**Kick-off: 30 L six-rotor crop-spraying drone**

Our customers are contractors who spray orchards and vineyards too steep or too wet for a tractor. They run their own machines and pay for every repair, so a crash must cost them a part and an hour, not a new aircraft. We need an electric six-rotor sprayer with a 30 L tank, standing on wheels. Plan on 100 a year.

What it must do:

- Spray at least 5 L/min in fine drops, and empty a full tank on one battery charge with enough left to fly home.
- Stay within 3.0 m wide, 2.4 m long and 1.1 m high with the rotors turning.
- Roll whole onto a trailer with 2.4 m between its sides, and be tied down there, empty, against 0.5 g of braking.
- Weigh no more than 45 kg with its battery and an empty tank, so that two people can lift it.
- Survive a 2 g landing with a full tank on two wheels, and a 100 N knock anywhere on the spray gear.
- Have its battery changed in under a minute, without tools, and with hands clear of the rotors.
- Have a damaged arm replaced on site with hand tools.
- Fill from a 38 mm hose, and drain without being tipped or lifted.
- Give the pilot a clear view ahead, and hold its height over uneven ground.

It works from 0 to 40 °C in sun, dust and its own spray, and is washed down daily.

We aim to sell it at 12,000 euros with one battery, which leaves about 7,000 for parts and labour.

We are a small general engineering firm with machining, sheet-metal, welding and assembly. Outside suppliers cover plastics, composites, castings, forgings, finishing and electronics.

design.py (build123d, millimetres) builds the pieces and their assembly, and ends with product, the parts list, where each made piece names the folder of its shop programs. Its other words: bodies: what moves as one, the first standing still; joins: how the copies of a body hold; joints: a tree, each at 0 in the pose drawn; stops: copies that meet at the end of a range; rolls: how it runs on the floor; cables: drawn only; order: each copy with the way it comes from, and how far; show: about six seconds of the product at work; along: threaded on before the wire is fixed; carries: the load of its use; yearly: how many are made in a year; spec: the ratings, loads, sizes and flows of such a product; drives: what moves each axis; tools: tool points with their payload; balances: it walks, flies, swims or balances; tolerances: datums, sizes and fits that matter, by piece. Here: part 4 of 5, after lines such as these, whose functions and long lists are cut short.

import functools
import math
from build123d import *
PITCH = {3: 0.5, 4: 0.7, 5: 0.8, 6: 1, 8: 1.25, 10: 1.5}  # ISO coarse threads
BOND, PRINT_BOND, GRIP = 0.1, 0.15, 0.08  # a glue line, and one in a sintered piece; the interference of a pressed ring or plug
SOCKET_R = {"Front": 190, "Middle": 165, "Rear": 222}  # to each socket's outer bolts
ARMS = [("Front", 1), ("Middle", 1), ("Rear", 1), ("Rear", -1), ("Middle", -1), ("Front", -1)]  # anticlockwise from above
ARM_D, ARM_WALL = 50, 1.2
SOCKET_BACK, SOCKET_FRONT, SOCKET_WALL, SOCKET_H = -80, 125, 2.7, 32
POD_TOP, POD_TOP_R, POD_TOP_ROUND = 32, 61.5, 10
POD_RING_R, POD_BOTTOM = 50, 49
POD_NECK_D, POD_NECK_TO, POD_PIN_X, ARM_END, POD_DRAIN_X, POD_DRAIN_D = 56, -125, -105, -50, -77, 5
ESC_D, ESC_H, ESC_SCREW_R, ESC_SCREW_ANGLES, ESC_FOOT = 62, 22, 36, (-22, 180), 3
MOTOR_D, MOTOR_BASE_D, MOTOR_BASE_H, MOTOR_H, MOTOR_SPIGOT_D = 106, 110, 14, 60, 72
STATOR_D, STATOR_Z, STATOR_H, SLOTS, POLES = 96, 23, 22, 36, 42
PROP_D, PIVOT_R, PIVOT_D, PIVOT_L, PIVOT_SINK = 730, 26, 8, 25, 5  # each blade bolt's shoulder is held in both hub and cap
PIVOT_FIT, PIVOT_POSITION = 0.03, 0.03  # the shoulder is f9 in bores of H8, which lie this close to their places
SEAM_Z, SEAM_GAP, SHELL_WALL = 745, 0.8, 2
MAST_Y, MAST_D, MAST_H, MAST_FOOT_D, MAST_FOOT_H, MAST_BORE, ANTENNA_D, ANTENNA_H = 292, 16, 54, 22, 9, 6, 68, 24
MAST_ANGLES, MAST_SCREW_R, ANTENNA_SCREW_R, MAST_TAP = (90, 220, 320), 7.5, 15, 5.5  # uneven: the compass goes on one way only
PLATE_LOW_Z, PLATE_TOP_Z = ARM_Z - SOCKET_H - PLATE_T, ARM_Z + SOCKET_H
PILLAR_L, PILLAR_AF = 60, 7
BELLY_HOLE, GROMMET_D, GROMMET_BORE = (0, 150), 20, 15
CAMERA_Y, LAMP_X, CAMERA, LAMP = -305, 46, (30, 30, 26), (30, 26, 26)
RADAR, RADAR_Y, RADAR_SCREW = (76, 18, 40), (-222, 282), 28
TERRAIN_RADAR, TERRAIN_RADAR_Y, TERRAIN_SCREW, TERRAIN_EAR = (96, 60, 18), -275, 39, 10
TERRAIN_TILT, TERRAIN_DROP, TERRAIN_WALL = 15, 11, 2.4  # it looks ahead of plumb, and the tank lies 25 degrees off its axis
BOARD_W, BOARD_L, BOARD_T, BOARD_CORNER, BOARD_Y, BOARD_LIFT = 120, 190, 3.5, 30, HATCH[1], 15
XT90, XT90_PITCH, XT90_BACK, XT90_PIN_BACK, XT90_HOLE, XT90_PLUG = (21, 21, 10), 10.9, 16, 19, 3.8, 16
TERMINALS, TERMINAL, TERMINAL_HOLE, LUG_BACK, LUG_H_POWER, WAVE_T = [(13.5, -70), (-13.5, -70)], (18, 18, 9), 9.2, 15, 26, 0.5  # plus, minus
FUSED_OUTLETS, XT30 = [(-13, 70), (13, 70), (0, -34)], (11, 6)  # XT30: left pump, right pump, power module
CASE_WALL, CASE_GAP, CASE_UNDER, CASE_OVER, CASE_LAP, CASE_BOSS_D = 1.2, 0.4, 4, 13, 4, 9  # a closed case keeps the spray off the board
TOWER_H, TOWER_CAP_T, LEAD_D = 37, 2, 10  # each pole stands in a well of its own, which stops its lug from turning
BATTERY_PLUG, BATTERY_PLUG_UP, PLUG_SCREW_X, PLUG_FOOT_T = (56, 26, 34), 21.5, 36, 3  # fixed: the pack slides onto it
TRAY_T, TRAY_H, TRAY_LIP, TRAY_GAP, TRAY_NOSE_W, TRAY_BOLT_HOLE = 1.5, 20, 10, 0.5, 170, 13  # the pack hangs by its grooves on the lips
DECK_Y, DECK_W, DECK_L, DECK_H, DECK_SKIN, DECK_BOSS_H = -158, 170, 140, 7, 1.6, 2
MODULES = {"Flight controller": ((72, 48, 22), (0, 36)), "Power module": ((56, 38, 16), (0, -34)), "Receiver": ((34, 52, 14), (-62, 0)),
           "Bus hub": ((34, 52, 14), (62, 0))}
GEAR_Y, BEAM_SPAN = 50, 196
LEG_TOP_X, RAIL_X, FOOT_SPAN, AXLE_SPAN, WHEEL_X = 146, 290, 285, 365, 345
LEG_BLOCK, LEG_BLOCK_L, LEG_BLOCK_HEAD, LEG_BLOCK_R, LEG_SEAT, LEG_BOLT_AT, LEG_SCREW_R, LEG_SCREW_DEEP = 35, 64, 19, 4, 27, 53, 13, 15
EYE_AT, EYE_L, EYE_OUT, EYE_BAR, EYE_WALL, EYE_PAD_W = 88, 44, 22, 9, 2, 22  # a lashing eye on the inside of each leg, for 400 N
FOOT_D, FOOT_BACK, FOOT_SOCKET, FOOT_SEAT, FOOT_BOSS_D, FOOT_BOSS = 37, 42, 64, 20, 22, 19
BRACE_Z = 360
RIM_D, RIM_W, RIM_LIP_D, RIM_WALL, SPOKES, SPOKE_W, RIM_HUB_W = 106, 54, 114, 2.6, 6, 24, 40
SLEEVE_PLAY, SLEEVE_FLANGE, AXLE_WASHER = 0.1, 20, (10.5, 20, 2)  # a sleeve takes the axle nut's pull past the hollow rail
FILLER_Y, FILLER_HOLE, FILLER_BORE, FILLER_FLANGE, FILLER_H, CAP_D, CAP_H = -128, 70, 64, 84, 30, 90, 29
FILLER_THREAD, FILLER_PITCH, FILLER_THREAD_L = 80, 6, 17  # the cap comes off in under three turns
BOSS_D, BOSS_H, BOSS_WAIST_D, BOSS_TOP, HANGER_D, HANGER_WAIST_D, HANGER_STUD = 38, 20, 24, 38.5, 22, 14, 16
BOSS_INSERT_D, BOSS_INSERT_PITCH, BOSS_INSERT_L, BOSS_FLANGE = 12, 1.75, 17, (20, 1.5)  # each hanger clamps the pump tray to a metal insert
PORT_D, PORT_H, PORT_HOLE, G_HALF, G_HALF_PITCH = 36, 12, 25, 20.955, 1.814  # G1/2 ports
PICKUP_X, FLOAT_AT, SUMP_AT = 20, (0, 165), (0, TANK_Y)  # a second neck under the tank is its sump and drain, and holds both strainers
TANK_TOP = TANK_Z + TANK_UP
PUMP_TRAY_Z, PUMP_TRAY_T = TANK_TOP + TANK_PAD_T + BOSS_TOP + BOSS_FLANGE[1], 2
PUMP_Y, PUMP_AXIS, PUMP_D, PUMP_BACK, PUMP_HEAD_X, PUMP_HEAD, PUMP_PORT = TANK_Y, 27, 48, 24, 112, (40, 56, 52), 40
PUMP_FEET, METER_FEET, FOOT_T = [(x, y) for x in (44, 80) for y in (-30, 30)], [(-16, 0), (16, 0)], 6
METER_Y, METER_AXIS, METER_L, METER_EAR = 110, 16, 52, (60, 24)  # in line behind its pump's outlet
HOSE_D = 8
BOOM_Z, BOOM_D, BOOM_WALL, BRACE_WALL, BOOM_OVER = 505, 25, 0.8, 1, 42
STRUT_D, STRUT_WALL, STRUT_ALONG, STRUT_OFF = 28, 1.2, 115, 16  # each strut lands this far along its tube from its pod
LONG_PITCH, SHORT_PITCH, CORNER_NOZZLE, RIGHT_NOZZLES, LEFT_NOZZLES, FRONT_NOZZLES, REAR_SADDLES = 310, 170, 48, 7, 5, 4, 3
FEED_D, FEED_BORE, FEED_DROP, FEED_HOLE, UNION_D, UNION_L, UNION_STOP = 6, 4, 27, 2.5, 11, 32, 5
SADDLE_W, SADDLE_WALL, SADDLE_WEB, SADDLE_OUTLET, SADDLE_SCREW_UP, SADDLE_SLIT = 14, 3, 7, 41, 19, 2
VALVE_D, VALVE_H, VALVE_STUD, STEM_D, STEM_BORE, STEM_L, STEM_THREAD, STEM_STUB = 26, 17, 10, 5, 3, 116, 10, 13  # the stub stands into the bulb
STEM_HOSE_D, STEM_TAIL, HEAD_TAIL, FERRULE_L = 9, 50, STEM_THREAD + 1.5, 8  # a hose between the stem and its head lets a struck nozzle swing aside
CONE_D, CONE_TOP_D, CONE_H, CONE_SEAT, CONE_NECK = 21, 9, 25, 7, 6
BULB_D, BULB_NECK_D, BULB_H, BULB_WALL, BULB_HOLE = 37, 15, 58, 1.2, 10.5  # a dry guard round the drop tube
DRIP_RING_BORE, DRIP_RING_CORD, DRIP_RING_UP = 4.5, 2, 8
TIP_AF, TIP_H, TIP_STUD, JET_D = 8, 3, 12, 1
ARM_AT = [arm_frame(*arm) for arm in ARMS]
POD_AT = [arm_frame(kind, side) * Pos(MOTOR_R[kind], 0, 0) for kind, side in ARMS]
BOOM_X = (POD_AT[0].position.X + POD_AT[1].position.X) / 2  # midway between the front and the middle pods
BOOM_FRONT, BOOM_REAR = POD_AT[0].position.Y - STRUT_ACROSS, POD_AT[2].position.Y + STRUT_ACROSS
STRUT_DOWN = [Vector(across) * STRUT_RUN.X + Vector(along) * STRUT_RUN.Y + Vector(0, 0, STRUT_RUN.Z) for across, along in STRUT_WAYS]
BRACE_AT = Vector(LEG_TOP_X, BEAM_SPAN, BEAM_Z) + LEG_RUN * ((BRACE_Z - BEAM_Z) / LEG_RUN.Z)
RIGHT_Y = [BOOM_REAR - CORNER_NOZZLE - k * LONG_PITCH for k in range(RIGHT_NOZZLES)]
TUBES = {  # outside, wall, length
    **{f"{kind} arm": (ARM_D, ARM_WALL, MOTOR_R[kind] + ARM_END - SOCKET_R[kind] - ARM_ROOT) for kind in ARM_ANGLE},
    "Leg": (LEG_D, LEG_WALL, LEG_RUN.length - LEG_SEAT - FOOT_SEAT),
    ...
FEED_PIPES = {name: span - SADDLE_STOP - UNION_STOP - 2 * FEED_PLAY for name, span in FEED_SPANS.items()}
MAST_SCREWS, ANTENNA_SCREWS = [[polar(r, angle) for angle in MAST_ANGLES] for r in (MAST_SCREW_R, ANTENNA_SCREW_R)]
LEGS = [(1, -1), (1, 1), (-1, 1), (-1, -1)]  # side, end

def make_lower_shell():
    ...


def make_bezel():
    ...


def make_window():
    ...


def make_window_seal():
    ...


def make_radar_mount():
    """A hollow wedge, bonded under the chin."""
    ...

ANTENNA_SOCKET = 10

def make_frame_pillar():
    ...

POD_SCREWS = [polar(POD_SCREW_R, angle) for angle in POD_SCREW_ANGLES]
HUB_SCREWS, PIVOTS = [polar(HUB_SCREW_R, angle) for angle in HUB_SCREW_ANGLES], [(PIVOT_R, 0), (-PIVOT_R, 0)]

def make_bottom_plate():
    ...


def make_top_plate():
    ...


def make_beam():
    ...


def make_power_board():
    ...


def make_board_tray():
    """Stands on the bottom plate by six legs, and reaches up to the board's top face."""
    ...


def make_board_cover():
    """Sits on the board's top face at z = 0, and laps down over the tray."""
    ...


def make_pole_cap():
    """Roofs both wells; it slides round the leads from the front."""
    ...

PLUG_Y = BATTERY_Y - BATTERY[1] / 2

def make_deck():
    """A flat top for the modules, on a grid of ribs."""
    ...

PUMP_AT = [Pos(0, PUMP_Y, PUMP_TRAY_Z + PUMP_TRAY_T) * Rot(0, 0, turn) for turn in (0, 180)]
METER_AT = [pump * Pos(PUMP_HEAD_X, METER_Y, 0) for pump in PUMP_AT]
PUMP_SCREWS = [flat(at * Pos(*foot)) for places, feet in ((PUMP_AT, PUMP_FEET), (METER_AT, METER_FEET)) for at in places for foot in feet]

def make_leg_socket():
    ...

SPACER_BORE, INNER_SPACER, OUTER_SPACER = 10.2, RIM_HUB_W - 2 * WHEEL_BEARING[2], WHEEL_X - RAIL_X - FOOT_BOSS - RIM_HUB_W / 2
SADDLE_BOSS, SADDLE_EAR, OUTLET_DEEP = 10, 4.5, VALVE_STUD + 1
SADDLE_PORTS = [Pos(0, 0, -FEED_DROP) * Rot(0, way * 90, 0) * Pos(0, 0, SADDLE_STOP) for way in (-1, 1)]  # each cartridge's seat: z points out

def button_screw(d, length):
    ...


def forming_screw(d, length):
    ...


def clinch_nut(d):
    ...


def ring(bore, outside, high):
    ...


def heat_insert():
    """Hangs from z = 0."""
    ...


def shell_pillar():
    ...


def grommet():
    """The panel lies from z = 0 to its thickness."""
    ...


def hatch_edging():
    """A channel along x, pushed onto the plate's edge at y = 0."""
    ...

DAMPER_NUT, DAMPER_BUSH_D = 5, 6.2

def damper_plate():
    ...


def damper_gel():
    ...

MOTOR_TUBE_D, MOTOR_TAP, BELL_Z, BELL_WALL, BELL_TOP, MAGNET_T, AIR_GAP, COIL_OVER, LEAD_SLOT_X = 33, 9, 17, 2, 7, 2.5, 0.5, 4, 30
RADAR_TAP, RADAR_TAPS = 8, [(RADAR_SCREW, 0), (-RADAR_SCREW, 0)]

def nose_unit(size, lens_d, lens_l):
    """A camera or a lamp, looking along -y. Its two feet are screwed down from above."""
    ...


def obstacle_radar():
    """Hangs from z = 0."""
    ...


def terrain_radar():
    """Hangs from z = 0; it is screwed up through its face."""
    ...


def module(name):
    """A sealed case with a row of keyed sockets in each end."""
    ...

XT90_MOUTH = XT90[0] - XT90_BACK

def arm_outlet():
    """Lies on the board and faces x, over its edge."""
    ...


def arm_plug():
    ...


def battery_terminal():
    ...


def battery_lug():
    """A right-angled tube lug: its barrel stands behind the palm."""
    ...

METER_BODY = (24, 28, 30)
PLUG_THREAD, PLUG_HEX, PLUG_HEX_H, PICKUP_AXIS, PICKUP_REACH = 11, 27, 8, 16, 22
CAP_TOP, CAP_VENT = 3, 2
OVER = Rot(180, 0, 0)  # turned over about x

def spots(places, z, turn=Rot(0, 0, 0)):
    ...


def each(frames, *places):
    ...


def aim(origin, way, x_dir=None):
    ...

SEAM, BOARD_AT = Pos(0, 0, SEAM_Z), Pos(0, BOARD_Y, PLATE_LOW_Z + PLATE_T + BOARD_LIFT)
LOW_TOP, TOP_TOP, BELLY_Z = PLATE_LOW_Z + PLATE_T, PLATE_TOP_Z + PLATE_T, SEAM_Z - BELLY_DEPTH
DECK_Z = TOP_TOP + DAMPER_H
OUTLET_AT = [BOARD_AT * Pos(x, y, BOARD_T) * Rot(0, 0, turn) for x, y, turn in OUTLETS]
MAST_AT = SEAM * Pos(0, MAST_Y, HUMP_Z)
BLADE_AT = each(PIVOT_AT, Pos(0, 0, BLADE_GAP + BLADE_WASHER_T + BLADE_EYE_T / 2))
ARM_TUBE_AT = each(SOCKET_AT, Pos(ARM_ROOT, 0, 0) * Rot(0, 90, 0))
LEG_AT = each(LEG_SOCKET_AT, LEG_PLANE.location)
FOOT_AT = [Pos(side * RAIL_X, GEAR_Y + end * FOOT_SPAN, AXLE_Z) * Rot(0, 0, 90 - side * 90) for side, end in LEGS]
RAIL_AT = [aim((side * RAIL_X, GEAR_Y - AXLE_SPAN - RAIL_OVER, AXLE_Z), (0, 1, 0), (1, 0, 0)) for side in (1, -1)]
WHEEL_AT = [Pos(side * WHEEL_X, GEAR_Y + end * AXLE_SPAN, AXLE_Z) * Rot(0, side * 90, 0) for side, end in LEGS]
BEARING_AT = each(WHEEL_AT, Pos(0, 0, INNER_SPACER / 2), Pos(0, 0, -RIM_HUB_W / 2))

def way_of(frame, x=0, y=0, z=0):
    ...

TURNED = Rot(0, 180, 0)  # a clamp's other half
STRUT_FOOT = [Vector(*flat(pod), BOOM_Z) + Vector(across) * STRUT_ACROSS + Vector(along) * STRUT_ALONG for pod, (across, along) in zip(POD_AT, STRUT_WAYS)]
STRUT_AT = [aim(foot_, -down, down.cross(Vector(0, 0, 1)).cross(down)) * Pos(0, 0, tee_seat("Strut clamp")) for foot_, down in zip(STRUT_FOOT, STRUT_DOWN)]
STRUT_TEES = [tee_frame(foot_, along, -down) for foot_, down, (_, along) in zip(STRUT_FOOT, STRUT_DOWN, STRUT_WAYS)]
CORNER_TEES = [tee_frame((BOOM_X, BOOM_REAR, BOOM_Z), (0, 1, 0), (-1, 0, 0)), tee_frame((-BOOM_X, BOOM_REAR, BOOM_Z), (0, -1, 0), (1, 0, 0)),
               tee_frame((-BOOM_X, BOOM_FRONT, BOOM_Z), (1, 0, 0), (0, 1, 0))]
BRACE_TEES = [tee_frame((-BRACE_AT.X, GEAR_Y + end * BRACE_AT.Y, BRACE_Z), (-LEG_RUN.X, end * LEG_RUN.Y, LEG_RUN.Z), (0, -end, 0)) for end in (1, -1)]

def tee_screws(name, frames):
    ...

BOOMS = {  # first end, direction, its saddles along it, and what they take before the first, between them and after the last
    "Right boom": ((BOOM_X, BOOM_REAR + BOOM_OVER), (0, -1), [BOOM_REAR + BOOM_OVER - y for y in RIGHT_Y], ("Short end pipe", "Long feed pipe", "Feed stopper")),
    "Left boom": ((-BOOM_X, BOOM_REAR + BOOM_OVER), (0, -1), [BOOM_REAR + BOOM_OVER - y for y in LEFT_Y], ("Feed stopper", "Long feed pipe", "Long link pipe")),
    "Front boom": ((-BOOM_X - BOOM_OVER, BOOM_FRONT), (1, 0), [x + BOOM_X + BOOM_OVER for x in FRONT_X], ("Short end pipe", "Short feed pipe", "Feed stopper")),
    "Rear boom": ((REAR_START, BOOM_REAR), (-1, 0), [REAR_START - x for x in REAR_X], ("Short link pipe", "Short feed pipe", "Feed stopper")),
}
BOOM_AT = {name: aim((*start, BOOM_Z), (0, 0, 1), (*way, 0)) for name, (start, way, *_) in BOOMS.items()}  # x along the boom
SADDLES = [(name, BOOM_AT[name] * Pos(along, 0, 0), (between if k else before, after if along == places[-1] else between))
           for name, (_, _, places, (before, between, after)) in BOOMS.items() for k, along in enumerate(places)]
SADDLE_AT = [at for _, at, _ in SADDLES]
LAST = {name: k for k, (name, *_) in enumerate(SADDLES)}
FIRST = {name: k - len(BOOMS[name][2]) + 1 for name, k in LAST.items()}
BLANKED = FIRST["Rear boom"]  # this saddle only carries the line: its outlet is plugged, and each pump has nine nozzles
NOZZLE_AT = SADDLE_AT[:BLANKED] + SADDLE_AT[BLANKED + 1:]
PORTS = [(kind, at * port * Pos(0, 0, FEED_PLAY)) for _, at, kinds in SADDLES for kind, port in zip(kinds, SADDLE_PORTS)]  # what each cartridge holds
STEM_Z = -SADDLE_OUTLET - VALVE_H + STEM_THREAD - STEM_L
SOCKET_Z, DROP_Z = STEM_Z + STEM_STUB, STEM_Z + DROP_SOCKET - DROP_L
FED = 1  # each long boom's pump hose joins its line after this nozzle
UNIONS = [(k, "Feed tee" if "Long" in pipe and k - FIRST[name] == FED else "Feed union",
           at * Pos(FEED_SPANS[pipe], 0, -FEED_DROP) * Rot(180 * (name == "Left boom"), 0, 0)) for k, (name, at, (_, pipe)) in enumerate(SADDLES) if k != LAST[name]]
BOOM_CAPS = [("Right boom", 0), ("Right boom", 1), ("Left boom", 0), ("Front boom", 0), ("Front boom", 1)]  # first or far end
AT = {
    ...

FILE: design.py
    "Flow meter": METER_AT,
    "Pump screw": spots(PUMP_SCREWS, PUMP_TRAY_Z, OVER),
    "Leg": each(LEG_AT, Pos(0, 0, LEG_SEAT)),
    "Leg eye": each(LEG_AT, Pos(0, 0, EYE_AT) * Rot(0, 0, -90)),
    "Leg bolt": each(LEG_AT, Pos(LEG_BLOCK / 2, 0, LEG_BOLT_AT) * Rot(0, 90, 0)),
    "Leg nut": each(LEG_AT, Pos(-LEG_BLOCK / 2, 0, LEG_BOLT_AT) * Rot(0, -90, 0)),
    "Right-hand foot": FOOT_AT[1::2],
    "Left-hand foot": FOOT_AT[::2],
    "Rail": RAIL_AT,
    "Rail plug": each(RAIL_AT, OVER, Pos(0, 0, TUBES["Rail"][2])),
    "Brace": [aim((-BRACE_AT.X, GEAR_Y - TUBES["Brace"][2] / 2, BRACE_Z), (0, 1, 0))],
    "Right brace clamp": BRACE_TEES,
    "Left brace clamp": each(BRACE_TEES, TURNED),
    "Rim": WHEEL_AT,
    "Tyre": WHEEL_AT,
    "Bearing inner ring": BEARING_AT,
    "Bearing outer ring": BEARING_AT,
    "Bearing spacer": each(WHEEL_AT, Pos(0, 0, -INNER_SPACER / 2)),
    "Wheel spacer": each(WHEEL_AT, Pos(0, 0, -RIM_HUB_W / 2 - OUTER_SPACER)),
    "Axle": each(WHEEL_AT, Pos(0, 0, RIM_HUB_W / 2)),
    "Axle washer": each(WHEEL_AT, Pos(0, 0, RAIL_X - FOOT_BOSS - WHEEL_X) * OVER),
    "Axle nut": each(WHEEL_AT, Pos(0, 0, RAIL_X - FOOT_BOSS - WHEEL_X - AXLE_WASHER[2]) * OVER),
    "Strut": STRUT_AT,
    "Right strut clamp": STRUT_TEES,
    "Left strut clamp": each(STRUT_TEES, TURNED),
    "Corner clamp": each(CORNER_TEES, Pos(), TURNED),
    "Clamp screw": tee_screws("Strut clamp", STRUT_TEES) + tee_screws("Corner clamp", CORNER_TEES) + tee_screws("Brace clamp", BRACE_TEES),
    **{name: [at * Rot(0, 90, 0)] for name, at in BOOM_AT.items()},
    "Boom cap": [BOOM_AT[name] * Pos(end * TUBES[name][2], 0, 0) * Rot(0, 180 * end - 90, 0) for name, end in BOOM_CAPS],
    "Saddle": SADDLE_AT,
    "Saddle screw": each(SADDLE_AT, Pos(0, SADDLE_EAR + SADDLE_SLIT / 2, SADDLE_SCREW_UP) * Rot(-90, 0, 0)),
    "Saddle nut": each(SADDLE_AT, Pos(0, -SADDLE_EAR - SADDLE_SLIT / 2, SADDLE_SCREW_UP) * Rot(90, 0, 0)),
    "Cartridge": each(SADDLE_AT, *SADDLE_PORTS),
    "Outlet plug": [SADDLE_AT[BLANKED] * Pos(0, 0, -SADDLE_OUTLET) * OVER],
    **{name: [at for kind, at in PORTS if kind == name] for name in (*FEED_PIPES, "Feed stopper")},
    **{kind: [at for _, union, at in UNIONS if union == kind] for kind in ("Feed union", "Feed tee")},
    "Feed elbow": [Pos(BOOM_X, BOOM_REAR, BOOM_Z - FEED_DROP) * Rot(0, 0, 180), Pos(-BOOM_X, BOOM_FRONT, BOOM_Z - FEED_DROP)],
    "Anti-drip valve": each(NOZZLE_AT, Pos(0, 0, -SADDLE_OUTLET)),
    "Nozzle stem": each(NOZZLE_AT, Pos(0, 0, STEM_Z + STEM_TAIL)),
    "Nozzle hose": each(NOZZLE_AT, Pos(0, 0, STEM_Z + STEM_TAIL)),
    "Hose head": each(NOZZLE_AT, Pos(0, 0, STEM_Z + STEM_L - HEAD_TAIL) * OVER),
    "Drip ring": each(NOZZLE_AT, Pos(0, 0, SOCKET_Z + CONE_H + DRIP_RING_UP)),
    "Drop tube": each(NOZZLE_AT, Pos(0, 0, DROP_Z)),
    "Spray tip": each(NOZZLE_AT, Pos(0, 0, DROP_Z)),
    "Nozzle socket": each(NOZZLE_AT, Pos(0, 0, SOCKET_Z)),
    "Nozzle bulb": each(NOZZLE_AT, Pos(0, 0, SOCKET_Z + CONE_SEAT - 2 * BOND - BULB_H)),
}


# What each piece is

BLACK, ANODISED, BARE, DARK, POD_GREY, STEEL = "#17181a plastic", "#1c1d20 anodised", "plain aluminium", "#46515a plastic", "#383f46 plastic", "blackened steel"
AL, SHEET_AL, NYLON = "aluminium 6061-T6", "aluminium 5052-H32", "PA6-GF30"

MADE = [  # material, finish, pieces
    (AL, ANODISED, ["Bottom plate", "Pump tray", "Leg socket", "Hanger", "Mast", "Pod plate", "Propeller hub", "Hub cap", "Strut", "Bearing spacer",
                    "Wheel spacer", *TUBES]),
    (AL, BARE, ["Frame pillar", "Pod sleeve"]),
    (SHEET_AL, ANODISED, ["Top plate", "Battery tray", "Mast plate"]),
    ("aluminium 6063-T6", BARE, ["Beam"]),
    ("ASA", "#6d7982 plastic", ["Canopy"]),
    ("ASA", DARK, ["Lower shell"]),
    ("PA12", DARK, ["Bezel"]),
    ("PA12", BLACK, ["Grille", "Side vent", "Latch plate", "Radar mount", "Deck", "Boom cap", "Leg eye", "Right-hand foot", "Left-hand foot",
                     "Right brace clamp", "Left brace clamp"]),
    ("PA12", "#e6e4dc plastic", ["Board tray", "Board cover", "Pole cap"]),  # undyed: the board's lamp glows through
    (NYLON, BLACK, ["Arm socket", "Tip collar", "Rim", "Right strut clamp", "Left strut clamp", "Corner clamp", "Saddle", "Nozzle socket"]),
    (NYLON, POD_GREY, ["Upper pod", "Lower pod"]),
    (NYLON, "#2c2d31 plastic", ["Anticlockwise blade", "Clockwise blade"]),
    ("HDPE", "#e4ede6 translucent plastic", ["Tank", "Tank pad"]),
    ("HDPE", BLACK, ["Filler neck", "Tank boss", "Tank port", *FEED_PIPES]),
    ("acrylic", "#39424c clear", ["Window"]),
    ("PETG", "clear", ["Nozzle bulb"]),
    ("PVC", "clear", ["Drop tube"]),
    ("steel C45", "brass", ["Axle"]),
    ("rubber EPDM", "black rubber", ["Window seal"]),
    ("FR4", "green", ["Power board"]),
]
STANDARD = {
    "CLINCH M5": ["Canopy nut"], "CLINCH M4": ["Tray nut", "Plug nut"], "CLINCH M3": ["Nose nut", "Board nut"], "ISO7089 M4": ["Washer"],
    "ISO7089 M10": ["Axle washer"], "ISO7040 M5": ["Leg nut", "Arm nut"], "ISO7040 M10": ["Axle nut"],
    "INSERT M4x6": ["Socket insert", "Radar insert"], "BEARING 6000": ["Bearing inner ring", "Bearing outer ring"], "NYLON M8": ["Blade washer"],
    "ORING 8x2": ["Blade O-ring"], "ORING 4.5x2": ["Drip ring"], "DIN137 M6": ["Terminal washer"], "ISO7380 M6x10": ["Terminal screw"],
}
LOCKED_SCREWS = {  # blackened stainless, against the spray, and locked against the rotors' shaking
    "ISO7380 M3x6": ["Sensor screw", "Controller screw"], "ISO7380 M3x25": ["Board screw"], "ISO7380 M4x6": ["Damper screw", "Tray screw"],
    "ISO7380 M4x8": ["Pump screw", "Plug screw"], "ISO7380 M5x10": ["Frame bolt"], "ISO7380 M6x45": ["Beam screw"], "ISO4762 M4x45": ["Hub screw"],
    "ISO4762 M4x90": ["Pod screw"],
}
PATCHED_SCREWS = {  # liquid thread lock would crack the ASA, and would not outlast a clamp's opening
    "ISO7380 M3x6": ["Antenna screw"], "ISO7380 M3x8": ["Mast screw"], "ISO7380 M4x10": ["Pillar screw"],
    "ISO7380 M4x16": ["Socket screw", "Radar screw"],
}
BLACK_SCREWS = {"ISO4762 M5x45": ["Leg bolt"], "ISO4762 M5x70": ["Arm bolt"], "TAPPING 3.5x16": ["Pole cap screw", "Clamp screw"],
                "ISO7380 M3x16": ["Saddle screw"]}


def thread(d, z0, z1, at=(0, 0), male=False, pitch=None):
    return {"male": male, "d": d, "pitch": pitch or PITCH[d], "from": [*at, z0], "to": [*at, z1]}


def unit(name, material, finish, grams, threads=(), **more):
    return {"bought": name, "material": material, "finish": finish, "grams": grams, **({"threads": list(threads)} if threads else {}), **more}


MOTOR = "brushless outrunner motor 9622, 110 rpm/V, 14S, 63 A, 115 A peak, sensorless"
PUMP = "brushless motor 48 V 60 W with 14S driver and self-priming diaphragm pump head, 3 L/min at 4 bar, FKM"
DAMPER = "silicone gel mount 15 x 15 M4, two tapped holes, 2 N/mm"  # the deck sways at 27 Hz, under half the rotors' speed
LOCK_PIN = "ball lock pin 6 x 20, T handle, stainless, 16 kN double shear"
DRAIN_CAP = "tank cap 80 x 6 with FKM seal, locking ball valve and 19 mm hose tail"
NOZZLE_HOSE = "braided PVC hose 5 x 9 with crimped 5 mm stainless ends, one M5 x 0.5, 10 bar, 200 N"  # screwed home onto the valve's seal, with thread sealant
CAP_THREAD = [thread(FILLER_THREAD, 0, CAP_TOP - CAP_H + 1, pitch=FILLER_PITCH)]
PORT_THREAD = [thread(G_HALF, 0, -PLUG_THREAD, male=True, pitch=G_HALF_PITCH)]
UNITS = {
    "Motor base": unit(MOTOR, "aluminium", ANODISED, 120, [thread(4, 0, MOTOR_TAP, at) for at in POD_SCREWS]),
    "Motor stator": unit(MOTOR, "electrical steel", "steel", 270),
    "Motor windings": unit(MOTOR, "copper", "copper", 160),
    "Motor bearing": unit(MOTOR, "bearing steel", "steel", 16),
    "Motor bell": unit(MOTOR, "aluminium", ANODISED, 150, [thread(4, MOTOR_H, MOTOR_H - BELL_TOP, at) for at in HUB_SCREWS]),
    "Motor magnets": unit(MOTOR, "neodymium", "steel", 90),
    "Speed controller": unit("potted speed controller 14S 120 A, field-oriented", "aluminium", BARE, 150),  # set to draw 90 A at most
    "Blade bolt": unit("shoulder screw 8 x 25, M6, ISO 7379, 12.9, black zinc-nickel, with thread lock", "alloy steel 12.9", STEEL, 17,
                       [thread(6, -2.6, -11, male=True)]),
    "Blade bush": unit("wrapped composite bush 8 x 10 x 10", "steel", "tin", 2.1),
    "Collar screw": {"bought": "TAPPING 3.5x16 A2 stainless", "finish": "stainless steel"},
    "Saddle nut": {"bought": "ISO10511 M3 stainless", "finish": STEEL},
    "Thumb screw": unit("knurled thumb screw M5 x 10, low, head 20 x 4, with nylon locking patch", "stainless steel 303", STEEL, 11,
                        [thread(5, 0, -10, male=True)]),
    "Shell pillar": unit("aluminium pillar M4 x 60, tapped both ends", "aluminium", BARE, 6, [thread(4, 0, 10), thread(4, PILLAR_L, PILLAR_L - 10)]),
    "Boss insert": unit("flanged threaded insert M8 in M12 x 17, with locking patch", "stainless steel 303", "stainless steel", 10,
                        [thread(BOSS_INSERT_D, 0, -BOSS_INSERT_L, male=True, pitch=BOSS_INSERT_PITCH), thread(8, BOSS_FLANGE[1], -BOSS_INSERT_L)]),
    "Damper plate": unit(DAMPER, "zinc steel", "zinc steel", 2.3, [thread(4, 0, DAMPER_NUT)]),
    "Damper gel": unit(DAMPER, "silicone", "grey rubber", 2),
    "Grommet": unit("open rubber grommet, 15 mm bore, for a 20 mm hole", "rubber", "black rubber", 2, flexible=True),
    "Mast bush": unit("cable bush, 5 mm bore, for a 7 mm hole", "polyethylene", BLACK, 0.1),
    "Hatch edging": unit("rubber edge trim for a 2 mm panel", "rubber", "black rubber", 2),
    "Arm bush": unit("ribbed cable bush, open plug for tube dia. 50 x 1-2", "polyethylene", BLACK, 2.3),
    "Rail plug": unit("tube end plug or cap, plug for tube dia. 30 x 1-2.5", "polyethylene", BLACK, 4),
    "Tyre": unit("knobbly tyre 176 x 66 for a 106 mm rim", "rubber", "black rubber", 270),
    "Battery": unit("lithium polymer battery 14S 51.8 V 30 Ah 25C in a hard slide-in case, with protection circuit, thermistor and power switch", "PC-ABS",
                    "#2a2e33 plastic", 9400),
    "Battery plug": unit("keyed, floating anti-spark blind-mate battery plug, 350 A, 600 A for 10 s", "PA6", "#d08a12 plastic", 60),
    "Lock pin": unit(LOCK_PIN, "stainless steel 304", "stainless steel", 8.6),
    "Lock pin handle": unit(LOCK_PIN, "PA6", BLACK, 4.7),
    "Lock pin button": unit(LOCK_PIN, "aluminium", "red", 0.4),
    "Battery terminal": unit("board power terminal M6, 350 A", "tinned brass", "tin", 23, [thread(6, TERMINAL[2], 0)]),
    "Battery lug": unit("right-angled cable lug M6, 35 mm2", "tinned copper", "tin", 16),
    "Arm outlet": unit("XT90PW board connector, 90 A", "PA6", "#e0b010 plastic", 9),
    "Arm plug": unit("XT90 cable plug, 90 A", "PA6", "#e0b010 plastic", 8),
    "Flight controller": unit("flight controller 5 V 3 W, with gyros, accelerometers and barometer, IP65", "aluminium", "#8a1c1c paint", 90),
    "Power module": unit("power module 60 V in, 5 V 3 A and 12 V 4 A out, IP65", "aluminium", ANODISED, 50),
    "Receiver": unit("radio receiver and video link 5 V 4 W, IP65", "ABS", BLACK, 35),
    "Bus hub": unit("CAN bus hub 12 V, six ports, IP65", "ABS", BLACK, 25),
    "Antenna": unit("satellite antenna with compass, CAN, 12 V 1 W", "ASA", POD_GREY, 55, [thread(3, 0, MAST_TAP, at) for at in ANTENNA_SCREWS]),
    "Camera": unit("pilot's camera 5 V 2 W, IP65", "aluminium", ANODISED, 35),
    "Lamp": unit("LED lamp 12 V 3 W, IP65", "aluminium", BARE, 30),
    "Obstacle radar": unit("obstacle radar 77 GHz, CAN, 12 V 2 W", "PBT", BLACK, 65, [thread(3, 0, -RADAR_TAP, at) for at in RADAR_TAPS]),
    "Terrain radar": unit("terrain radar 24 GHz, CAN, 12 V 2 W", "PBT", BLACK, 95),
    "Pump": unit(PUMP, "PP-GF30", BLACK, 270, [thread(4, 0, FOOT_T, at) for at in PUMP_FEET]),
    "Pump rotor": unit(PUMP, "steel", "steel", 90),
    "Flow meter": unit("turbine flow meter 0.3 to 6 L/min, 5 V, push-in 8 mm", "POM", BLACK, 30, [thread(4, 0, FOOT_T, at) for at in METER_FEET]),
    "Pickup": unit("tank pickup G1/2 with dip tube, FKM seal and 8 mm push-in elbow", "PP", BLACK, 25, PORT_THREAD),
    "Strainer": unit("push-on suction strainer 20 x 26 for 10 mm tube, 50 mesh", "PP", BLACK, 3),  # drawn without its mesh
    "Float switch": unit("float level switch G1/2 with FKM seal", "PP", BLACK, 30, PORT_THREAD),
    "Filler sieve": unit("tank filler basket 62 x 40, 50 mesh", "PP", BLACK, 11),  # drawn without its mesh
    "Filler cap": unit("vented tank cap 80 x 6 with FKM seal", "PP", BLACK, 42, CAP_THREAD),
    "Sump cap": unit(DRAIN_CAP, "PP", BLACK, 42, CAP_THREAD),
    "Drain valve": unit(DRAIN_CAP, "PP", BLACK, 40),
    "Nozzle stem": unit(NOZZLE_HOSE, "stainless steel 316", "stainless steel", 7.6),
    "Nozzle hose": unit(NOZZLE_HOSE, "PVC", BLACK, 4),
    "Hose head": unit(NOZZLE_HOSE, "stainless steel 316", "stainless steel", 3.8, [thread(STEM_D, STEM_THREAD - HEAD_TAIL, -HEAD_TAIL, male=True, pitch=0.5)]),
    "Hose tie": unit("cable tie 3.6 x 200, nylon, 180 N", "nylon", BLACK, 1, flexible=True),
    "Feed union": unit("push-in union, 6 mm", "POM", BLACK, 3),
    "Feed tee": unit("push-in tee, 6 mm run, 8 mm branch", "POM", BLACK, 5),
    "Feed elbow": unit("push-in elbow, 6 mm", "POM", BLACK, 3),
    "Feed stopper": unit("push-in blanking plug, 6 mm", "POM", BLACK, 1),
    "Cartridge": unit("push-in cartridge, 6 mm, FKM seal", "POM", BLACK, 1),
    "Outlet plug": unit("screw plug M5 with FKM seal", "stainless steel 316", STEEL, 2, [thread(5, 0, -VALVE_STUD, male=True)]),
    "Anti-drip valve": unit("anti-drip check valve with screen, stainless M5 stud to M5 x 0.5, 0.5 bar, FKM seals", "POM", BLACK, 7,
                            [thread(5, 0, VALVE_STUD, male=True), thread(STEM_D, -VALVE_H, STEM_THREAD - VALVE_H, pitch=0.5)]),
    "Spray tip": unit("hollow-cone spray tip M6, 80 degrees, 0.33 L/min at 2.5 bar, ceramic orifice, FKM seal", "POM", "#e8e8e4 plastic", 0.6,
                      [thread(6, 0, TIP_STUD, male=True)]),
}
PLANNED_THREADS = {"Hanger": [thread(8, -2, -HANGER_STUD, male=True)]}
PIECES = {
    **{name: {"folder": name.lower().replace(" ", "_").replace("-", "_"), "material": material,
              "finish": finish} | ({"threads": PLANNED_THREADS[name]} if name in PLANNED_THREADS else {}) for material, finish, names in MADE
              for name in names},
    **{name: {"bought": size} for size, names in STANDARD.items() for name in names},
    **{name: {"bought": f"{size} A2 stainless{lock}", "finish": STEEL}
       for sizes, lock in ((LOCKED_SCREWS, " with thread lock"), (PATCHED_SCREWS, " with nylon patch"), (BLACK_SCREWS, ""))
       for size, names in sizes.items() for name in names},
    **UNITS,
}


def every(*names):
    return [f"{name}-{k + 1}" for name in names for k in range(len(AT[name]))]


def share(k, parts, *names):
    """The copies that belong to the k-th of so many like assemblies."""
    return [copy for name in names for n in [len(AT[name]) // parts] for copy in every(name)[k * n:(k + 1) * n]]


def nearest(name, at):
    return every(name)[min(range(len(AT[name])), key=lambda k: (AT[name][k].position - at.position).length)]


ARM_TUBES = [nearest(f"{kind} arm", at) for (kind, _), at in zip(ARMS, ARM_TUBE_AT)]
HANDS = [1, -1] * 3
BLADES = [nearest("Anticlockwise blade" if HANDS[k // 2] > 0 else "Clockwise blade", at) for k, at in enumerate(BLADE_AT)]
FEET = [nearest("Left-hand foot" if side * end < 0 else "Right-hand foot", at) for (side, end), at in zip(LEGS, FOOT_AT)]
PIPES = [nearest(kind, at) for kind, at in PORTS]
SADDLE_BOOMS = [f"{name}-1" for name, *_ in SADDLES]
STRUT_BOOMS = ["Right boom-1", "Right boom-1", "Rear boom-1", "Rear boom-1", "Left boom-1", "Front boom-1"]
CORNER_BOOMS = [("Right boom-1", "Rear boom-1"), ("Left boom-1", "Rear boom-1"), ("Front boom-1", "Left boom-1")]
BRACED_LEGS = ["Leg-3", "Leg-4"]


def pairs(how, first, second):
    """Joins copies one to one, or several of the first to each of the second."""
    return [[copy, second[k * len(second) // len(first)], how] for k, copy in enumerate(first)]


JOINS = [
    *pairs("press", every("Board nut", "Nose nut"), ["Bottom plate-1"]), *pairs("press", every("Canopy nut", "Tray nut"), ["Top plate-1"]),
    *pairs("press", every("Plug nut"), ["Battery tray-1"]), *pairs("press", every("Blade bush"), BLADES),
    *pairs("press", every("Socket insert"), every("Arm socket")), *pairs("press", every("Radar insert"), ["Radar mount-1"]),  # hot
    *pairs("solder", every("Arm outlet", "Battery terminal"), ["Power board-1"]),
    *pairs("press", every("Arm plug"), every("Arm outlet")), ["Battery plug-1", "Battery-1", "press"],  # plugs that come out by hand
    ["Lock pin-1", "Battery tray-1", "snap"],  # its balls spring out behind the tray, and its button lets them in
    *pairs("glue", every(*MODULES), ["Deck-1"]),  # on adhesive tape that peels
    ["Hatch edging-1", "Top plate-1", "glue"], ["Mast bush-1", "Mast plate-1", "press"], *pairs("press", every("Arm bush"), ARM_TUBES),
    ["Window-1", "Bezel-1", "glue"], ["Window seal-1", "Window-1", "glue"], *pairs("glue", every("Bezel", "Radar mount"), ["Lower shell-1"]),
    *pairs("glue", every("Grille", "Side vent", "Latch plate"), ["Canopy-1"]),
    *pairs("clamp", every("Arm socket"), ARM_TUBES), *pairs("clamp", every("Tip collar"), ARM_TUBES), *pairs("tie", every("Hose tie"), ARM_TUBES[1::3]),
    *pairs("weld", every("Strut"), every("Pod plate")),  # TIG fillet, all round
    *pairs("weld", every("Tank pad"), ["Tank-1"]),  # hot-plate welds
    *pairs("weld", every("Filler neck", "Tank port"), ["Tank-1"]), *pairs("weld", every("Tank boss"), every("Tank pad")),  # spin welds
    *pairs("glue", every("Leg"), FEET), *pairs("glue", every("Leg eye"), every("Leg")),
    *pairs("press", every("Rail plug"), every("Rail")),  # only the axles' sleeves pin a rail in its feet: it slides out, and then each leg does
    *pairs("press", every("Bearing outer ring"), every("Rim")), *pairs("glue", every("Tyre"), every("Rim")),
    *[join for half in ("Right strut clamp", "Left strut clamp") for tubes in (every("Strut"), STRUT_BOOMS) for join in pairs("clamp", every(half), tubes)],
    *[join for half in ("Right brace clamp", "Left brace clamp") for tubes in (BRACED_LEGS, ["Brace-1"]) for join in pairs("clamp", every(half), tubes)],
    *[join for tubes in zip(*CORNER_BOOMS) for join in pairs("clamp", every("Corner clamp"), tubes)],
    *pairs("glue", every("Boom cap"), [f"{name}-1" for name, _ in BOOM_CAPS]), *pairs("clamp", every("Saddle"), SADDLE_BOOMS),
    *pairs("press", every("Cartridge"), every("Saddle")), *pairs("press", every("Strainer"), every("Pickup")),
    *pairs("glue", every("Nozzle stem"), every("Nozzle socket")), *pairs("press", every("Drip ring"), every("Nozzle stem")),
    *pairs("glue", every("Nozzle bulb"), every("Nozzle socket")),
    *pairs("glue", every("Drop tube"), every("Nozzle stem")),
    *pairs("press", every("Nozzle stem"), every("Nozzle hose")), *pairs("press", every("Hose head"), every("Nozzle hose")),  # crimped
    *pairs("glue", every("Hose head"), every("Anti-drip valve")),  # thread sealant
    # Push-in fittings hold by their collets, and let go when their collars are pressed
    *pairs("press", PIPES, every("Cartridge")), *[[nearest(kind, at), PIPES[2 * k + step], "press"] for k, kind, at in UNIONS for step in (1, 2)],
    *pairs("press", [PIPES[k] for k in (2 * FIRST["Right boom"], 2 * FIRST["Rear boom"], 2 * LAST["Left boom"] + 1, 2 * FIRST["Front boom"])], every("Feed elbow")),
]


# Order of assembly

X, Y, Z = Vector(1, 0, 0), Vector(0, 1, 0), Vector(0, 0, 1)


def put(names, way=None, travel=0):
    names = [names] if isinstance(names, str) else names
    return {"put": names} | ({"from": [round(v, 6) for v in Vector(way).normalized()], "travel": travel} if way else {})


def along_own(names, travel, way=1):
    """Each copy comes in along its own z."""
    return [put(copy, way_of(AT[name][int(k) - 1], z=way), travel) for copy in names for name, k in [copy.rsplit("-", 1)]]


def group(name, steps, way, travel):
    return [{"group": name, "steps": steps}, put("@" + name, way, travel)]


def socket_steps():
    """Each half gets its insert at the bench. The lower halves go down the pillars first."""
    halves = list(zip(every("Arm socket"), every("Socket insert")))
    return [step for half, insert in halves[1::2] + halves[::2] for step in group(half.lower(), [put(half), *along_own([insert], 10)], Z, 80)]


def arm_steps(k):
    mine = functools.partial(share, k, 6)
    return [*group(f"arm {k + 1}", [
        put(ARM_TUBES[k]), *along_own(mine("Arm bush"), 12), put(mine("Lower pod"), -Z, 60), put(mine("Upper pod"), Z, 60),
        put(mine("Tip collar")[0], Z, 60), put(mine("Tip collar")[1], -Z, 60), put(mine("Collar screw")[:3], Z, 50), put(mine("Collar screw")[3:], -Z, 50),
        *group(f"pod base {k + 1}", [put(mine("Pod plate")), put(mine("Strut"), -Z, 30), put(mine("Speed controller"), Z, 30),
                                     put(mine("Controller screw"), Z, 40)], -Z, 60),
        put(mine("Pod sleeve"), Z, 90), put(mine("Motor base", "Motor stator", "Motor windings", "Motor bearing", "Motor bell", "Motor magnets"), Z, 30),
        put(mine("Pod screw"), -Z, 100)], way_of(ARM_AT[k], x=1), SOCKET_FRONT - SOCKET_BACK + 5),
        *along_own(mine("Arm bolt"), 75), *along_own(mine("Arm nut"), 12), *along_own(mine("Socket screw"), 45)]


def propeller_steps(k):
    mine = functools.partial(share, k, 6)
    blades = [step for blade_, bush in zip(BLADES[2 * k:2 * k + 2], mine("Blade bush")) for step in group(bush.lower(), [put(blade_), put(bush, Z, 15)], Z, 50)]
    return [*group(f"propeller {k + 1}", [put(mine("Propeller hub")), put(mine("Blade O-ring"), Z, 30), put(mine("Blade washer")[::2], Z, 30), *blades,
                                          put(mine("Blade washer")[1::2], Z, 30), put(mine("Hub cap"), Z, 30), put(mine("Blade bolt"), Z, 45)], Z, 40),
            put(mine("Hub screw"), Z, 50)]


def wheel_steps(k):
    mine, out = functools.partial(share, k, 4), way_of(WHEEL_AT[k], z=1)
    outer, inner = zip(mine("Bearing inner ring"), mine("Bearing outer ring"))
    return [put(mine("Wheel spacer"), out, 45),
            *group(f"wheel {k + 1}", [put(mine("Rim")), put(mine("Tyre"), out, 80), put(list(outer), out, 30), put(mine("Bearing spacer"), -out, 60),
                                      put(list(inner), -out, 30),
                                      put(mine("Axle"), out, 130)], out, 95), put(mine("Axle washer"), -out, 20), put(mine("Axle nut"), -out, 20)]


def spray_head_steps(k):
    mine = functools.partial(share, k, len(NOZZLE_AT))
    return [put(mine("Anti-drip valve"), -Z, 12),
            *group(f"spray head {k + 1}", [put(mine("Nozzle stem", "Nozzle hose", "Hose head")), put(mine("Drip ring"), -Z, 60),
                                           put(mine("Nozzle socket"), -Z, 45), put(mine("Drop tube"), -Z, 15),
                                           put(mine("Nozzle bulb"), -Z, 65), put(mine("Spray tip"), -Z, 15)], -Z, 12)]


def saddle_steps(k, way, travel):
    mine = functools.partial(share, k, len(SADDLES))
    outlet = [put("Outlet plug-1", -Z, 12)] if k == BLANKED else spray_head_steps(k - (k > BLANKED))
    return [*group(f"saddle {k + 1}", [put(mine("Saddle")), *along_own(mine("Cartridge") + PIPES[2 * k:2 * k + 2], 15), *outlet], way, travel),
            *along_own(mine("Saddle screw", "Saddle nut"), 25)]


def boom_steps(name):
    """The corner clamp's lower half goes on first. Saddles slide on over the far end, each into the union on the last one's pipe."""
    way, steps = way_of(BOOM_AT[name], x=1), [put(f"{name}-1")]
    steps += along_own([half for half, (boom, _) in zip(every("Corner clamp")[1::2], CORNER_BOOMS) if boom == f"{name}-1"], 30)
    for k, along in enumerate(BOOMS[name][2], FIRST[name]):
        steps += saddle_steps(k, way, round(TUBES[name][2] - along + 300))
        steps += [put(nearest(kind, at), way, 20) for first, kind, at in UNIONS if first == k]
    return steps


def path(*moves):
    return {"path": [[round(v, 3) for v in move] for move in moves]}


def strut_clamp_steps():
    """Each half comes down along its strut, past the feed line, and then closes on the tubes."""
    return [put(half) | path(way_of(at, z=8), way_of(at, y=16, z=16))
            for name in ("Right strut clamp", "Left strut clamp") for half, at in zip(every(name), AT[name])]


def arm_plug_steps():
    """Each is reached through the hatch, and goes over the board's case and back into its outlet."""
    return [put(plug) | path(way_of(at, x=12), Z * (CASE_OVER + 2.5), way_of(at, x=-24), Z * 50) for plug, at in zip(every("Arm plug"), OUTLET_AT)]


ORDER = [
    put("Bottom plate-1"), put(every("Board nut", "Nose nut"), -Z, 10), put("Grommet-1", Z, 10),
    put(every("Frame pillar"), Z, 10), put(share(0, 2, "Frame bolt"), -Z, 15),
    put(every("Beam"), -Z, 10), put(every("Leg socket"), -Z, 10), put(every("Beam screw")[:8], Z, 50),
    put(every("Shell pillar"), -Z, 10), put(share(0, 2, "Pillar screw"), Z, 15),
    *group("lower shell", [put("Lower shell-1"), *along_own(["Bezel-1", "Window-1", "Window seal-1"], 20), put("Grommet-2", Z, 140),
                           *group("radar mount", [put("Radar mount-1"), *along_own(every("Radar insert"), 10)], -Z, 10),
                           *along_own(["Terrain radar-1"], 10, -1), *along_own(every("Radar screw"), 30)], -Z, 200),
    put(every("Washer"), -Z, 10), put(share(1, 2, "Pillar screw"), -Z, 20),
    *group("tank", [put("Tank-1"), put(every("Tank pad"), Z, 10), *along_own(every("Filler neck"), 10), put(every("Tank boss", "Tank port"), Z, 10),
                    put(every("Boss insert"), Z, 20), put(every("Pickup", "Float switch"), Z, 310), put(every("Strainer"), -Z, 35), put(every("Sump cap", "Drain valve"), -Z, 30),
                    put("Filler sieve-1", Z, 45), put("Filler cap-1", Z, 30),
                    *group("pumps", [put("Pump tray-1"), *[put(share(k, 2, "Pump", "Pump rotor"), Z, 10) for k in range(2)], put(every("Flow meter"), Z, 10),
                                     put(every("Pump screw"), -Z, 10)], Z, 20), put(every("Hanger"), Z, 80)], -Z, 100),
    put(every("Beam screw")[8:], Z, 120),
    *[step for k, at in enumerate(LEG_AT) for step in group(f"leg {k + 1}", [
        put(f"Leg-{k + 1}"), put(FEET[k], way_of(at, z=1), 50), put(f"Leg eye-{k + 1}", way_of(AT["Leg eye"][k], x=1), 10)], way_of(at, z=1), 45)],
    *along_own(every("Leg bolt"), 50), *along_own(every("Leg nut"), 12),
    put(every("Rail"), Y, 800), *along_own(every("Rail plug"), 20), put("Brace-1", -X, 60), *along_own(every("Right brace clamp", "Left brace clamp"), 30),
    *along_own(every("Clamp screw")[18:], 25),
    *[step for k in range(4) for step in wheel_steps(k)],
    *socket_steps(),
    *group("top plate", [put("Top plate-1"), put(every("Tray nut"), -Z, 10), *along_own(every("Canopy nut"), 10), put(every("Obstacle radar"), -Z, 10),
                         put(every("Sensor screw")[6:], Z, 10),
                         *[put(share(k, 4, "Damper plate", "Damper gel"), Z, 10) for k in range(4)], put(every("Damper screw")[:4], -Z, 10)], Z, 80),
    put(share(1, 2, "Frame bolt"), Z, 30),
    *[step for k in range(6) for step in arm_steps(k)],
    *group("power board", [put("Power board-1"), put(every("Arm outlet", "Battery terminal"), Z, 10), put("Board tray-1", -Z, 10), put("Board cover-1", Z, 20)],
           Z, 80), put(every("Board screw"), Z, 70),
    put("Hatch edging-1", Y, 10),
    *arm_plug_steps(), put(every("Battery lug"), Z, 60), put(every("Terminal washer"), Z, 60), put(every("Terminal screw"), Z, 60),
    put("Pole cap-1") | path(-Y * LUG_BACK, Z * 30), put("Pole cap screw-1", Z, 40),
    put(every("Camera", "Lamp"), Z, 80), put(every("Sensor screw")[:6], Z, 80),
    *group("battery tray", [put("Battery tray-1"), put(every("Plug nut"), -Z, 10), put("Battery plug-1", Z, 30), put(every("Plug screw"), Z, 50)], Z, 30),
    put(every("Tray screw"), Z, 50), put("Deck-1", Z, 20), put(every("Damper screw")[4:], Z, 20), put(every(*MODULES), Z, 30),
    *group("booms", [*boom_steps("Right boom"), put("Feed elbow-1", Y, 20), *group("rear boom", boom_steps("Rear boom"), -X, 20),
                     *group("left boom", boom_steps("Left boom"), -X, 60),
                     *group("front boom", [*boom_steps("Front boom"), put("Feed elbow-2", -X, 20)], -Y, 60),
                     put(every("Corner clamp")[::2], Z, 30), *along_own(every("Clamp screw")[12:18], 25), *along_own(every("Boom cap"), 15)], -Z, 60),
    *strut_clamp_steps(), *along_own(every("Clamp screw")[:12], 25), {"put": every("Hose tie"), "in_place": "tied"},
    *group("canopy", [put("Canopy-1"), put("Grille-1", -Z, 90), *along_own(every("Side vent"), 15, -1), *along_own(every("Latch plate"), 15),
                      *group("mast", [put("Mast-1"), put("Antenna-1", Z, 15), put(every("Antenna screw"), -Z, 20)], Z, 20),
                      put("Mast plate-1", -Z, 130), put("Mast bush-1", -Z, 130), put(every("Mast screw"), -Z, 130)], Z, 160),
    *along_own(every("Thumb screw"), 20),
    *[step for k in range(6) for step in propeller_steps(k)],
    put("Battery-1", Y, 320), put(every("Lock pin", "Lock pin handle", "Lock pin button"), Z, 30),
]


# Cables and hoses. Each lead ends in a keyed plug, and an arm's leads run in one braided sleeve; the small plugs and the sleeves are left undrawn

def run(d, finish, *stations):
    """Each station is a point and a heading, after the frame that they are given in if it isn't the craft's."""
    through = []
    for *frame, at, way in stations:
        frame = frame[0] if frame else Pos()
        through.append(["frame", [round(v, 1) for v in (frame * Pos(*at)).position], [round(v, 3) for v in way_of(frame, *way).normalized()]])
    return {"d": d, "finish": finish, "through": through}


def flipped(side, *stations):
    return [((side * at[0], *at[1:]), (side * way[0], *way[1:])) for at, way in stations]


RED, WIRE, SIGNAL, HOSE = "red rubber", "black rubber", "grey rubber", "black rubber"
BOARD_TOP, SOCKET_UP = BOARD_AT.position.Z + BOARD_T, DECK_Z + DECK_H + 8
ESC_TOP, XT30_TOP = ESC_H - POD_BOTTOM, BOARD_TOP + 12
FACE = {name: (x, DECK_Y + y - size[1] / 2 - 1.5, DECK_Y + y + size[1] / 2 + 1.5) for name, (size, (x, y)) in MODULES.items()}  # middle, front sockets, rear sockets
THROTTLE_WAYS = {"Front": [((28, FACE["Flight controller"][2], SOCKET_UP), Y), ((36, -68, 744), -Z), ((62, -72, 724), (0.9, -0.4, 0))],
                 "Middle": [((28, FACE["Flight controller"][2], SOCKET_UP - 1), Y), ((33, -66, 744), -Z), ((52, -36, 723), (0.5, 0.85, 0))],
                 "Rear": [((14, FACE["Flight controller"][2], SOCKET_UP), Y), ((27, -71, 744), (0.2, 0, -1)), ((35, -44, 717), (0.1, 1, 0)),
                          ((48, 70, 720), (0.4, 0.9, 0))]}


def arm_cables(k):
    (kind, side), arm, pod, outlet = ARMS[k], ARM_AT[k], POD_AT[k], OUTLET_AT[k]
    mouth = SOCKET_R[kind] + SOCKET_BACK
    entry = max(mouth + 5, (outlet.position - arm.position).length + 68)
    power = [run(5.5, colour, (outlet, (XT90_MOUTH + XT90_PLUG, way * XT90_PITCH / 2, XT90[2] / 2), X), (arm, (entry, way * 6, -8), X),
                 (pod, (ARM_END, way * 6, -3), X), (pod, (-22, way * 8, ESC_TOP), -Z)) for way, colour in ((-1, RED), (1, WIRE))]
    throttle = run(3, SIGNAL, *flipped(side, *[(at, tuple(way)) for at, way in THROTTLE_WAYS[kind]]), (arm, (mouth + 10, 0, 10), X), (pod, (ARM_END, 0, 10), X),
                   (pod, (-6, 0, ESC_TOP), -Z))
    phases = [run(5.5, WIRE, (pod, (12, y, ESC_TOP), Z), (pod, (LEAD_SLOT_X, y, POD_TOP - 6), Z), (pod, (LEAD_SLOT_X, y, POD_TOP + 1), Z),
                  (pod, (41.5, y, POD_TOP + STATOR_Z - COIL_OVER + 0.5), (1, 0, 1))) for y in (-6, 0, 6)]
    return [*power, throttle, *phases]


def spray_lines(side):
    """Each pump draws by its own -y port, and delivers by the other through its meter."""
    k, pump, down = (1 if side > 0 else 4), PUMP_AT[side < 0], STRUT_DOWN[1]
    feed_y, feed_z, upper = RIGHT_Y[FED] - LONG_PITCH / 2, BOOM_Z - FEED_DROP, down.cross(Z).cross(down).normalized()
    under, on_strut = -(ARM_D + HOSE_D) / 2, STRUT_FOOT[1] - down * 0.6 + (upper + 2 * down.cross(upper).normalized()).normalized() * (STRUT_D + HOSE_D + 4) / 2
    low, meter_out = TANK_TOP + PORT_H + PICKUP_AXIS - pump.position.Z, METER_Y + METER_L / 2
    return [
        run(HOSE_D, HOSE, (pump, (PICKUP_X + PICKUP_REACH, 0, low), X), (pump, (100, 0, low), X), (pump, (146, -46, low), -Y), (pump, (146, -70, low), -Y),
            (pump, (129, -99, (low + PUMP_AXIS) / 2), (-34, 0, PUMP_AXIS - low)), (pump, (PUMP_HEAD_X, -70, PUMP_AXIS), Y),
            (pump, (PUMP_HEAD_X, -PUMP_PORT, PUMP_AXIS), Y)),
        run(HOSE_D, HOSE, (pump, (PUMP_HEAD_X, PUMP_PORT, PUMP_AXIS), Y), (pump, (PUMP_HEAD_X, METER_Y - METER_L / 2, METER_AXIS), Y)),
        run(HOSE_D, HOSE, (pump, (PUMP_HEAD_X, meter_out, METER_AXIS), Y), (pump, (PUMP_HEAD_X + 30, meter_out + 30, METER_AXIS), X),
            (pump, (PUMP_HEAD_X + 60, meter_out, METER_AXIS), -Y), (ARM_AT[k], (280, 0, under - 14), (1, 0, 0.25)),
            (ARM_AT[k], (370, 0, under), X), (ARM_AT[k], (770, 0, under), X), (ARM_AT[k], (860, 20 * side, under - 18), (1, 0.4 * side, -0.3)),
            *flipped(side, (tuple(on_strut), tuple(down)), ((BOOM_X + 46, feed_y - 34, feed_z + 8), (0, 1, -0.3)),
                     ((BOOM_X + UNION_L / 2, feed_y, feed_z), (-1, 0, 0)))),
        run(5, WIRE, *flipped(side, ((FUSED_OUTLETS[1][0], BOARD_Y + FUSED_OUTLETS[1][1], XT30_TOP), (0, 0, 1)), ((9, 118, 730), (-0.2, 1, 0)),
                              ((3, BELLY_HOLE[1] - 1.5, 698), (0, 0, -1)), ((3, BELLY_HOLE[1] - 1.5, BELLY_Z - 4), (0, 0, -1)),
                              ((5, 118, PUMP_Z), (0, -1, 0)), ((5, PUMP_Y + 19, PUMP_Z), (0, -1, 0)), ((PUMP_BACK, PUMP_Y, PUMP_Z), (1, 0, 0)))),
        run(3, SIGNAL, (pump, (PUMP_HEAD_X - METER_BODY[0] / 2, METER_Y, METER_AXIS + 8), -X), (pump, (13, 60, PUMP_AXIS - 10), -Y),
            (pump, (13, 24, PUMP_AXIS - 10), -Y), (pump, (PUMP_BACK, 13, PUMP_AXIS - 10), X)),
        run(3, WIRE, *flipped(side, ((21, FACE["Power module"][1], SOCKET_UP), (0, -1, 0)), ((36, -258, 742), (0.2, -0.2, -1)),
                              ((LAMP_X, CAMERA_Y + LAMP[1] / 2, LOW_TOP + LAMP[2] / 2), (0, -1, 0)))),
        run(3, SIGNAL, *flipped(side, ((MODULES["Flight controller"][0][0] / 2, -110, SOCKET_UP), (1, 0, 0)),
                                ((55, FACE["Bus hub"][2], SOCKET_UP), (0, -1, 0)))),
    ]


HUB_SIDE, RADAR_MID, PUMP_Z = FACE["Bus hub"][0] + MODULES["Bus hub"][0][0] / 2, PLATE_TOP_Z - RADAR[2] / 2, PUMP_TRAY_Z + PUMP_TRAY_T + PUMP_AXIS
CABLES = [
    *[run(LEAD_D, colour, ((x, PLUG_Y - BATTERY_PLUG[1], TOP_TOP + TRAY_T + BATTERY_PLUG_UP), -Y),
          ((x, BOARD_Y + y + LUG_BACK, BOARD_TOP + TERMINAL[2] + LUG_H_POWER), -Z)) for (x, y), colour in zip(TERMINALS, (RED, WIRE))],
    *[cable for k in range(6) for cable in arm_cables(k)],
    *spray_lines(1), *spray_lines(-1),
    run(4, WIRE, ((0, BOARD_Y + FUSED_OUTLETS[2][1], XT30_TOP), Z), ((0, BOARD_Y + FUSED_OUTLETS[2][1], 762), Z), ((0, -54, 802), -Y), ((0, -170, 802), -Y),
        ((0, -192, DECK_Z + DECK_H + MODULES["Power module"][0][2]), -Z)),
    run(3, WIRE, ((7, FACE["Power module"][2], SOCKET_UP), Y), ((14, FACE["Flight controller"][1], SOCKET_UP), Y)),
    run(3, WIRE, ((21, FACE["Power module"][2], SOCKET_UP), Y), ((HUB_SIDE - MODULES["Bus hub"][0][0], -156, SOCKET_UP), X)),
    run(3, SIGNAL, ((0, CAMERA_Y + CAMERA[1] / 2, LOW_TOP + CAMERA[2] / 2), Y), ((-40, -248, 745), (-0.5, 0.2, 1)),
        ((-69, FACE["Receiver"][1] - 20, SOCKET_UP), Y), ((-69, FACE["Receiver"][1], SOCKET_UP), Y)),
    run(3, SIGNAL, ((55, FACE["Bus hub"][1], SOCKET_UP), -Y), ((60, -222, SOCKET_UP), -Y), ((68, -243, 748), -Z), ((RADAR[0] / 2, RADAR_Y[0], RADAR_MID), -X)),
    run(3, SIGNAL, ((69, FACE["Bus hub"][1], SOCKET_UP), -Y), ((74, -222, SOCKET_UP), -Y), ((80, -246, 745), -Z), ((40, -228, 682), (-0.5, -0.2, -0.9)),
        ((0, TERRAIN_RADAR_Y, BELLY_Z + 14), -Z), ((0, TERRAIN_RADAR_Y, BELLY_Z - TERRAIN_DROP), -Z)),
    run(3, SIGNAL, ((HUB_SIDE, -146, SOCKET_UP), X), ((104, -110, 758), Y), ((104, 250, 758), Y), ((100, 290, 742), (-0.2, 0, -1)),
        ((RADAR[0] / 2, RADAR_Y[1], RADAR_MID), -X)),
    run(3, SIGNAL, ((HUB_SIDE, -160, SOCKET_UP), X), ((112, -110, 764), Y), ((112, 190, 764), Y), ((132, 210, 764), X), ((152, 190, 764), -Y),
        ((152, 50, 764), -Y), ((138, 30, 778), (-1, 0, 1)), ((124, 50, 792), Y), ((104, 220, 820), (0, 1, 0.3)), ((70, 285, 861), -X), ((14, MAST_Y, 858), -X),
        (MAST_AT, (0, 0, -SHELL_WALL), Z), (MAST_AT, (0, 0, MAST_H + ANTENNA_SOCKET), Z)),  # its loop lets the canopy be set down beside the body
    run(3, SIGNAL, ((69, FACE["Bus hub"][2], SOCKET_UP), Y), ((56, -86, SOCKET_UP), (-0.4, 1, 0)), ((43, -56, 746), -Z), ((30, -10, 729), (-0.3, 1, 0)),
        ((0, 126, 736), Y), ((0, BELLY_HOLE[1] + 4, 700), -Z), ((0, BELLY_HOLE[1] + 4, BELLY_Z - 4), -Z),
        ((0, 118, PUMP_Z - 8), -Y), ((0, PUMP_Y + 12, PUMP_Z - 8), -Y), ((PUMP_BACK, PUMP_Y - 12, PUMP_Z - 8), X)),
    run(3, SIGNAL, ((PUMP_BACK, PUMP_Y, PUMP_Z + 14), -X), ((-PUMP_BACK, PUMP_Y, PUMP_Z + 14), -X)),
    run(3, SIGNAL, ((*FLOAT_AT, TANK_TOP + PORT_H + PLUG_HEX_H), Z), ((-8, 130, PUMP_Z - 16), -Y), ((-8, PUMP_Y + 16, PUMP_Z - 16), -Y),
        ((-PUMP_BACK, PUMP_Y, PUMP_Z - 16), -X)),
]

ROTORS, WHEELS = [f"rotor {k + 1}" for k in range(6)], [f"wheel {k + 1}" for k in range(4)]


def hinge(name, on, at, **more):
    return {"name": name, "type": "hinge", "on": on, "moves": name, "at": [round(v, 3) for v in at.position],
            "axis": [round(v, 6) for v in way_of(at, z=1)], **more}


def inside(name, k, *point):
    return [round(v, 1) for v in (AT[name][k] * Pos(*point)).position]


def fold(angle):
    return {f"blade {k + 1}": angle * (-1) ** k for k in range(len(BLADES))}

def spin(turns, pumps=0):
    return {rotor: 360 * turns * hand for rotor, hand in zip(ROTORS, HANDS)} | {f"pump {k + 1}": 360 * pumps for k in range(2)}


def pivot_bores(z, datums):
    return {"general": "ISO 2768-mK", "datums": datums, "features": [{"at": [x, y, z], "d": PIVOT_D, "size": "H8", "position": PIVOT_POSITION} for x, y in PIVOTS]}


def copies(name, piece):
    return [at * piece for at in AT[name]]


if __name__ == "__main__":
    assembly = Compound(children=[
        *copies("Bottom plate", make_bottom_plate()),  # Bottom plate
        *copies("Frame pillar", make_frame_pillar()),  # Frame pillar
        *copies("Beam", make_beam()),  # Beam
        *copies("Leg socket", make_leg_socket()),  # Leg socket
        *copies("Beam screw", button_screw(6, 45)),  # Beam screw
        *copies("Board nut", clinch_nut(3)),  # Board nut
        *copies("Board tray", make_board_tray()),  # Board tray
        *copies("Board cover", make_board_cover()),  # Board cover
        *copies("Pole cap", make_pole_cap()),  # Pole cap
        *copies("Pole cap screw", forming_screw(3.5, 16)),  # Pole cap screw
        *copies("Board screw", button_screw(3, 25)),  # Board screw
        *copies("Power board", make_power_board()),  # Power board
        *copies("Arm outlet", arm_outlet()),  # Arm outlet
        *copies("Arm plug", arm_plug()),  # Arm plug
        *copies("Battery terminal", battery_terminal()),  # Battery terminal
        *copies("Battery lug", battery_lug()),  # Battery lug
        *copies("Terminal washer", ring(6.4, 12, WAVE_T)),  # Terminal washer
        *copies("Terminal screw", button_screw(6, 10)),  # Terminal screw
        *copies("Nose nut", clinch_nut(3)),  # Nose nut
        *copies("Camera", nose_unit(CAMERA, 20, 12)),  # Camera
        *copies("Lamp", nose_unit(LAMP, 24, 10)),  # Lamp
        *copies("Sensor screw", button_screw(3, 6)),  # Sensor screw
        *copies("Grommet", grommet()),  # Grommet
        *copies("Shell pillar", shell_pillar()),  # Shell pillar
        *copies("Pillar screw", button_screw(4, 10)),  # Pillar screw
        *copies("Washer", ring(4.3, 9, 0.8)),  # Washer
        *copies("Lower shell", make_lower_shell()),  # Lower shell
        *copies("Bezel", make_bezel()),  # Bezel
        *copies("Window", make_window()),  # Window
        *copies("Window seal", make_window_seal()),  # Window seal
        *copies("Radar mount", make_radar_mount()),  # Radar mount
        *copies("Radar insert", heat_insert()),  # Radar insert
        *copies("Terrain radar", terrain_radar()),  # Terrain radar
        *copies("Radar screw", button_screw(4, 16)),  # Radar screw
        *copies("Top plate", make_top_plate()),  # Top plate
        *copies("Frame bolt", button_screw(5, 10)),  # Frame bolt
        *copies("Canopy nut", clinch_nut(5)),  # Canopy nut
        *copies("Tray nut", clinch_nut(4)),  # Tray nut
        *copies("Obstacle radar", obstacle_radar()),  # Obstacle radar
        *copies("Hatch edging", hatch_edging()),  # Hatch edging
        *copies("Damper plate", damper_plate()),  # Damper plate
        *copies("Damper gel", damper_gel()),  # Damper gel
        *copies("Damper screw", button_screw(4, 6)),  # Damper screw
        *copies("Deck", make_deck()),  # Deck
        *copies("Flight controller", module("Flight controller")),  # Flight controller
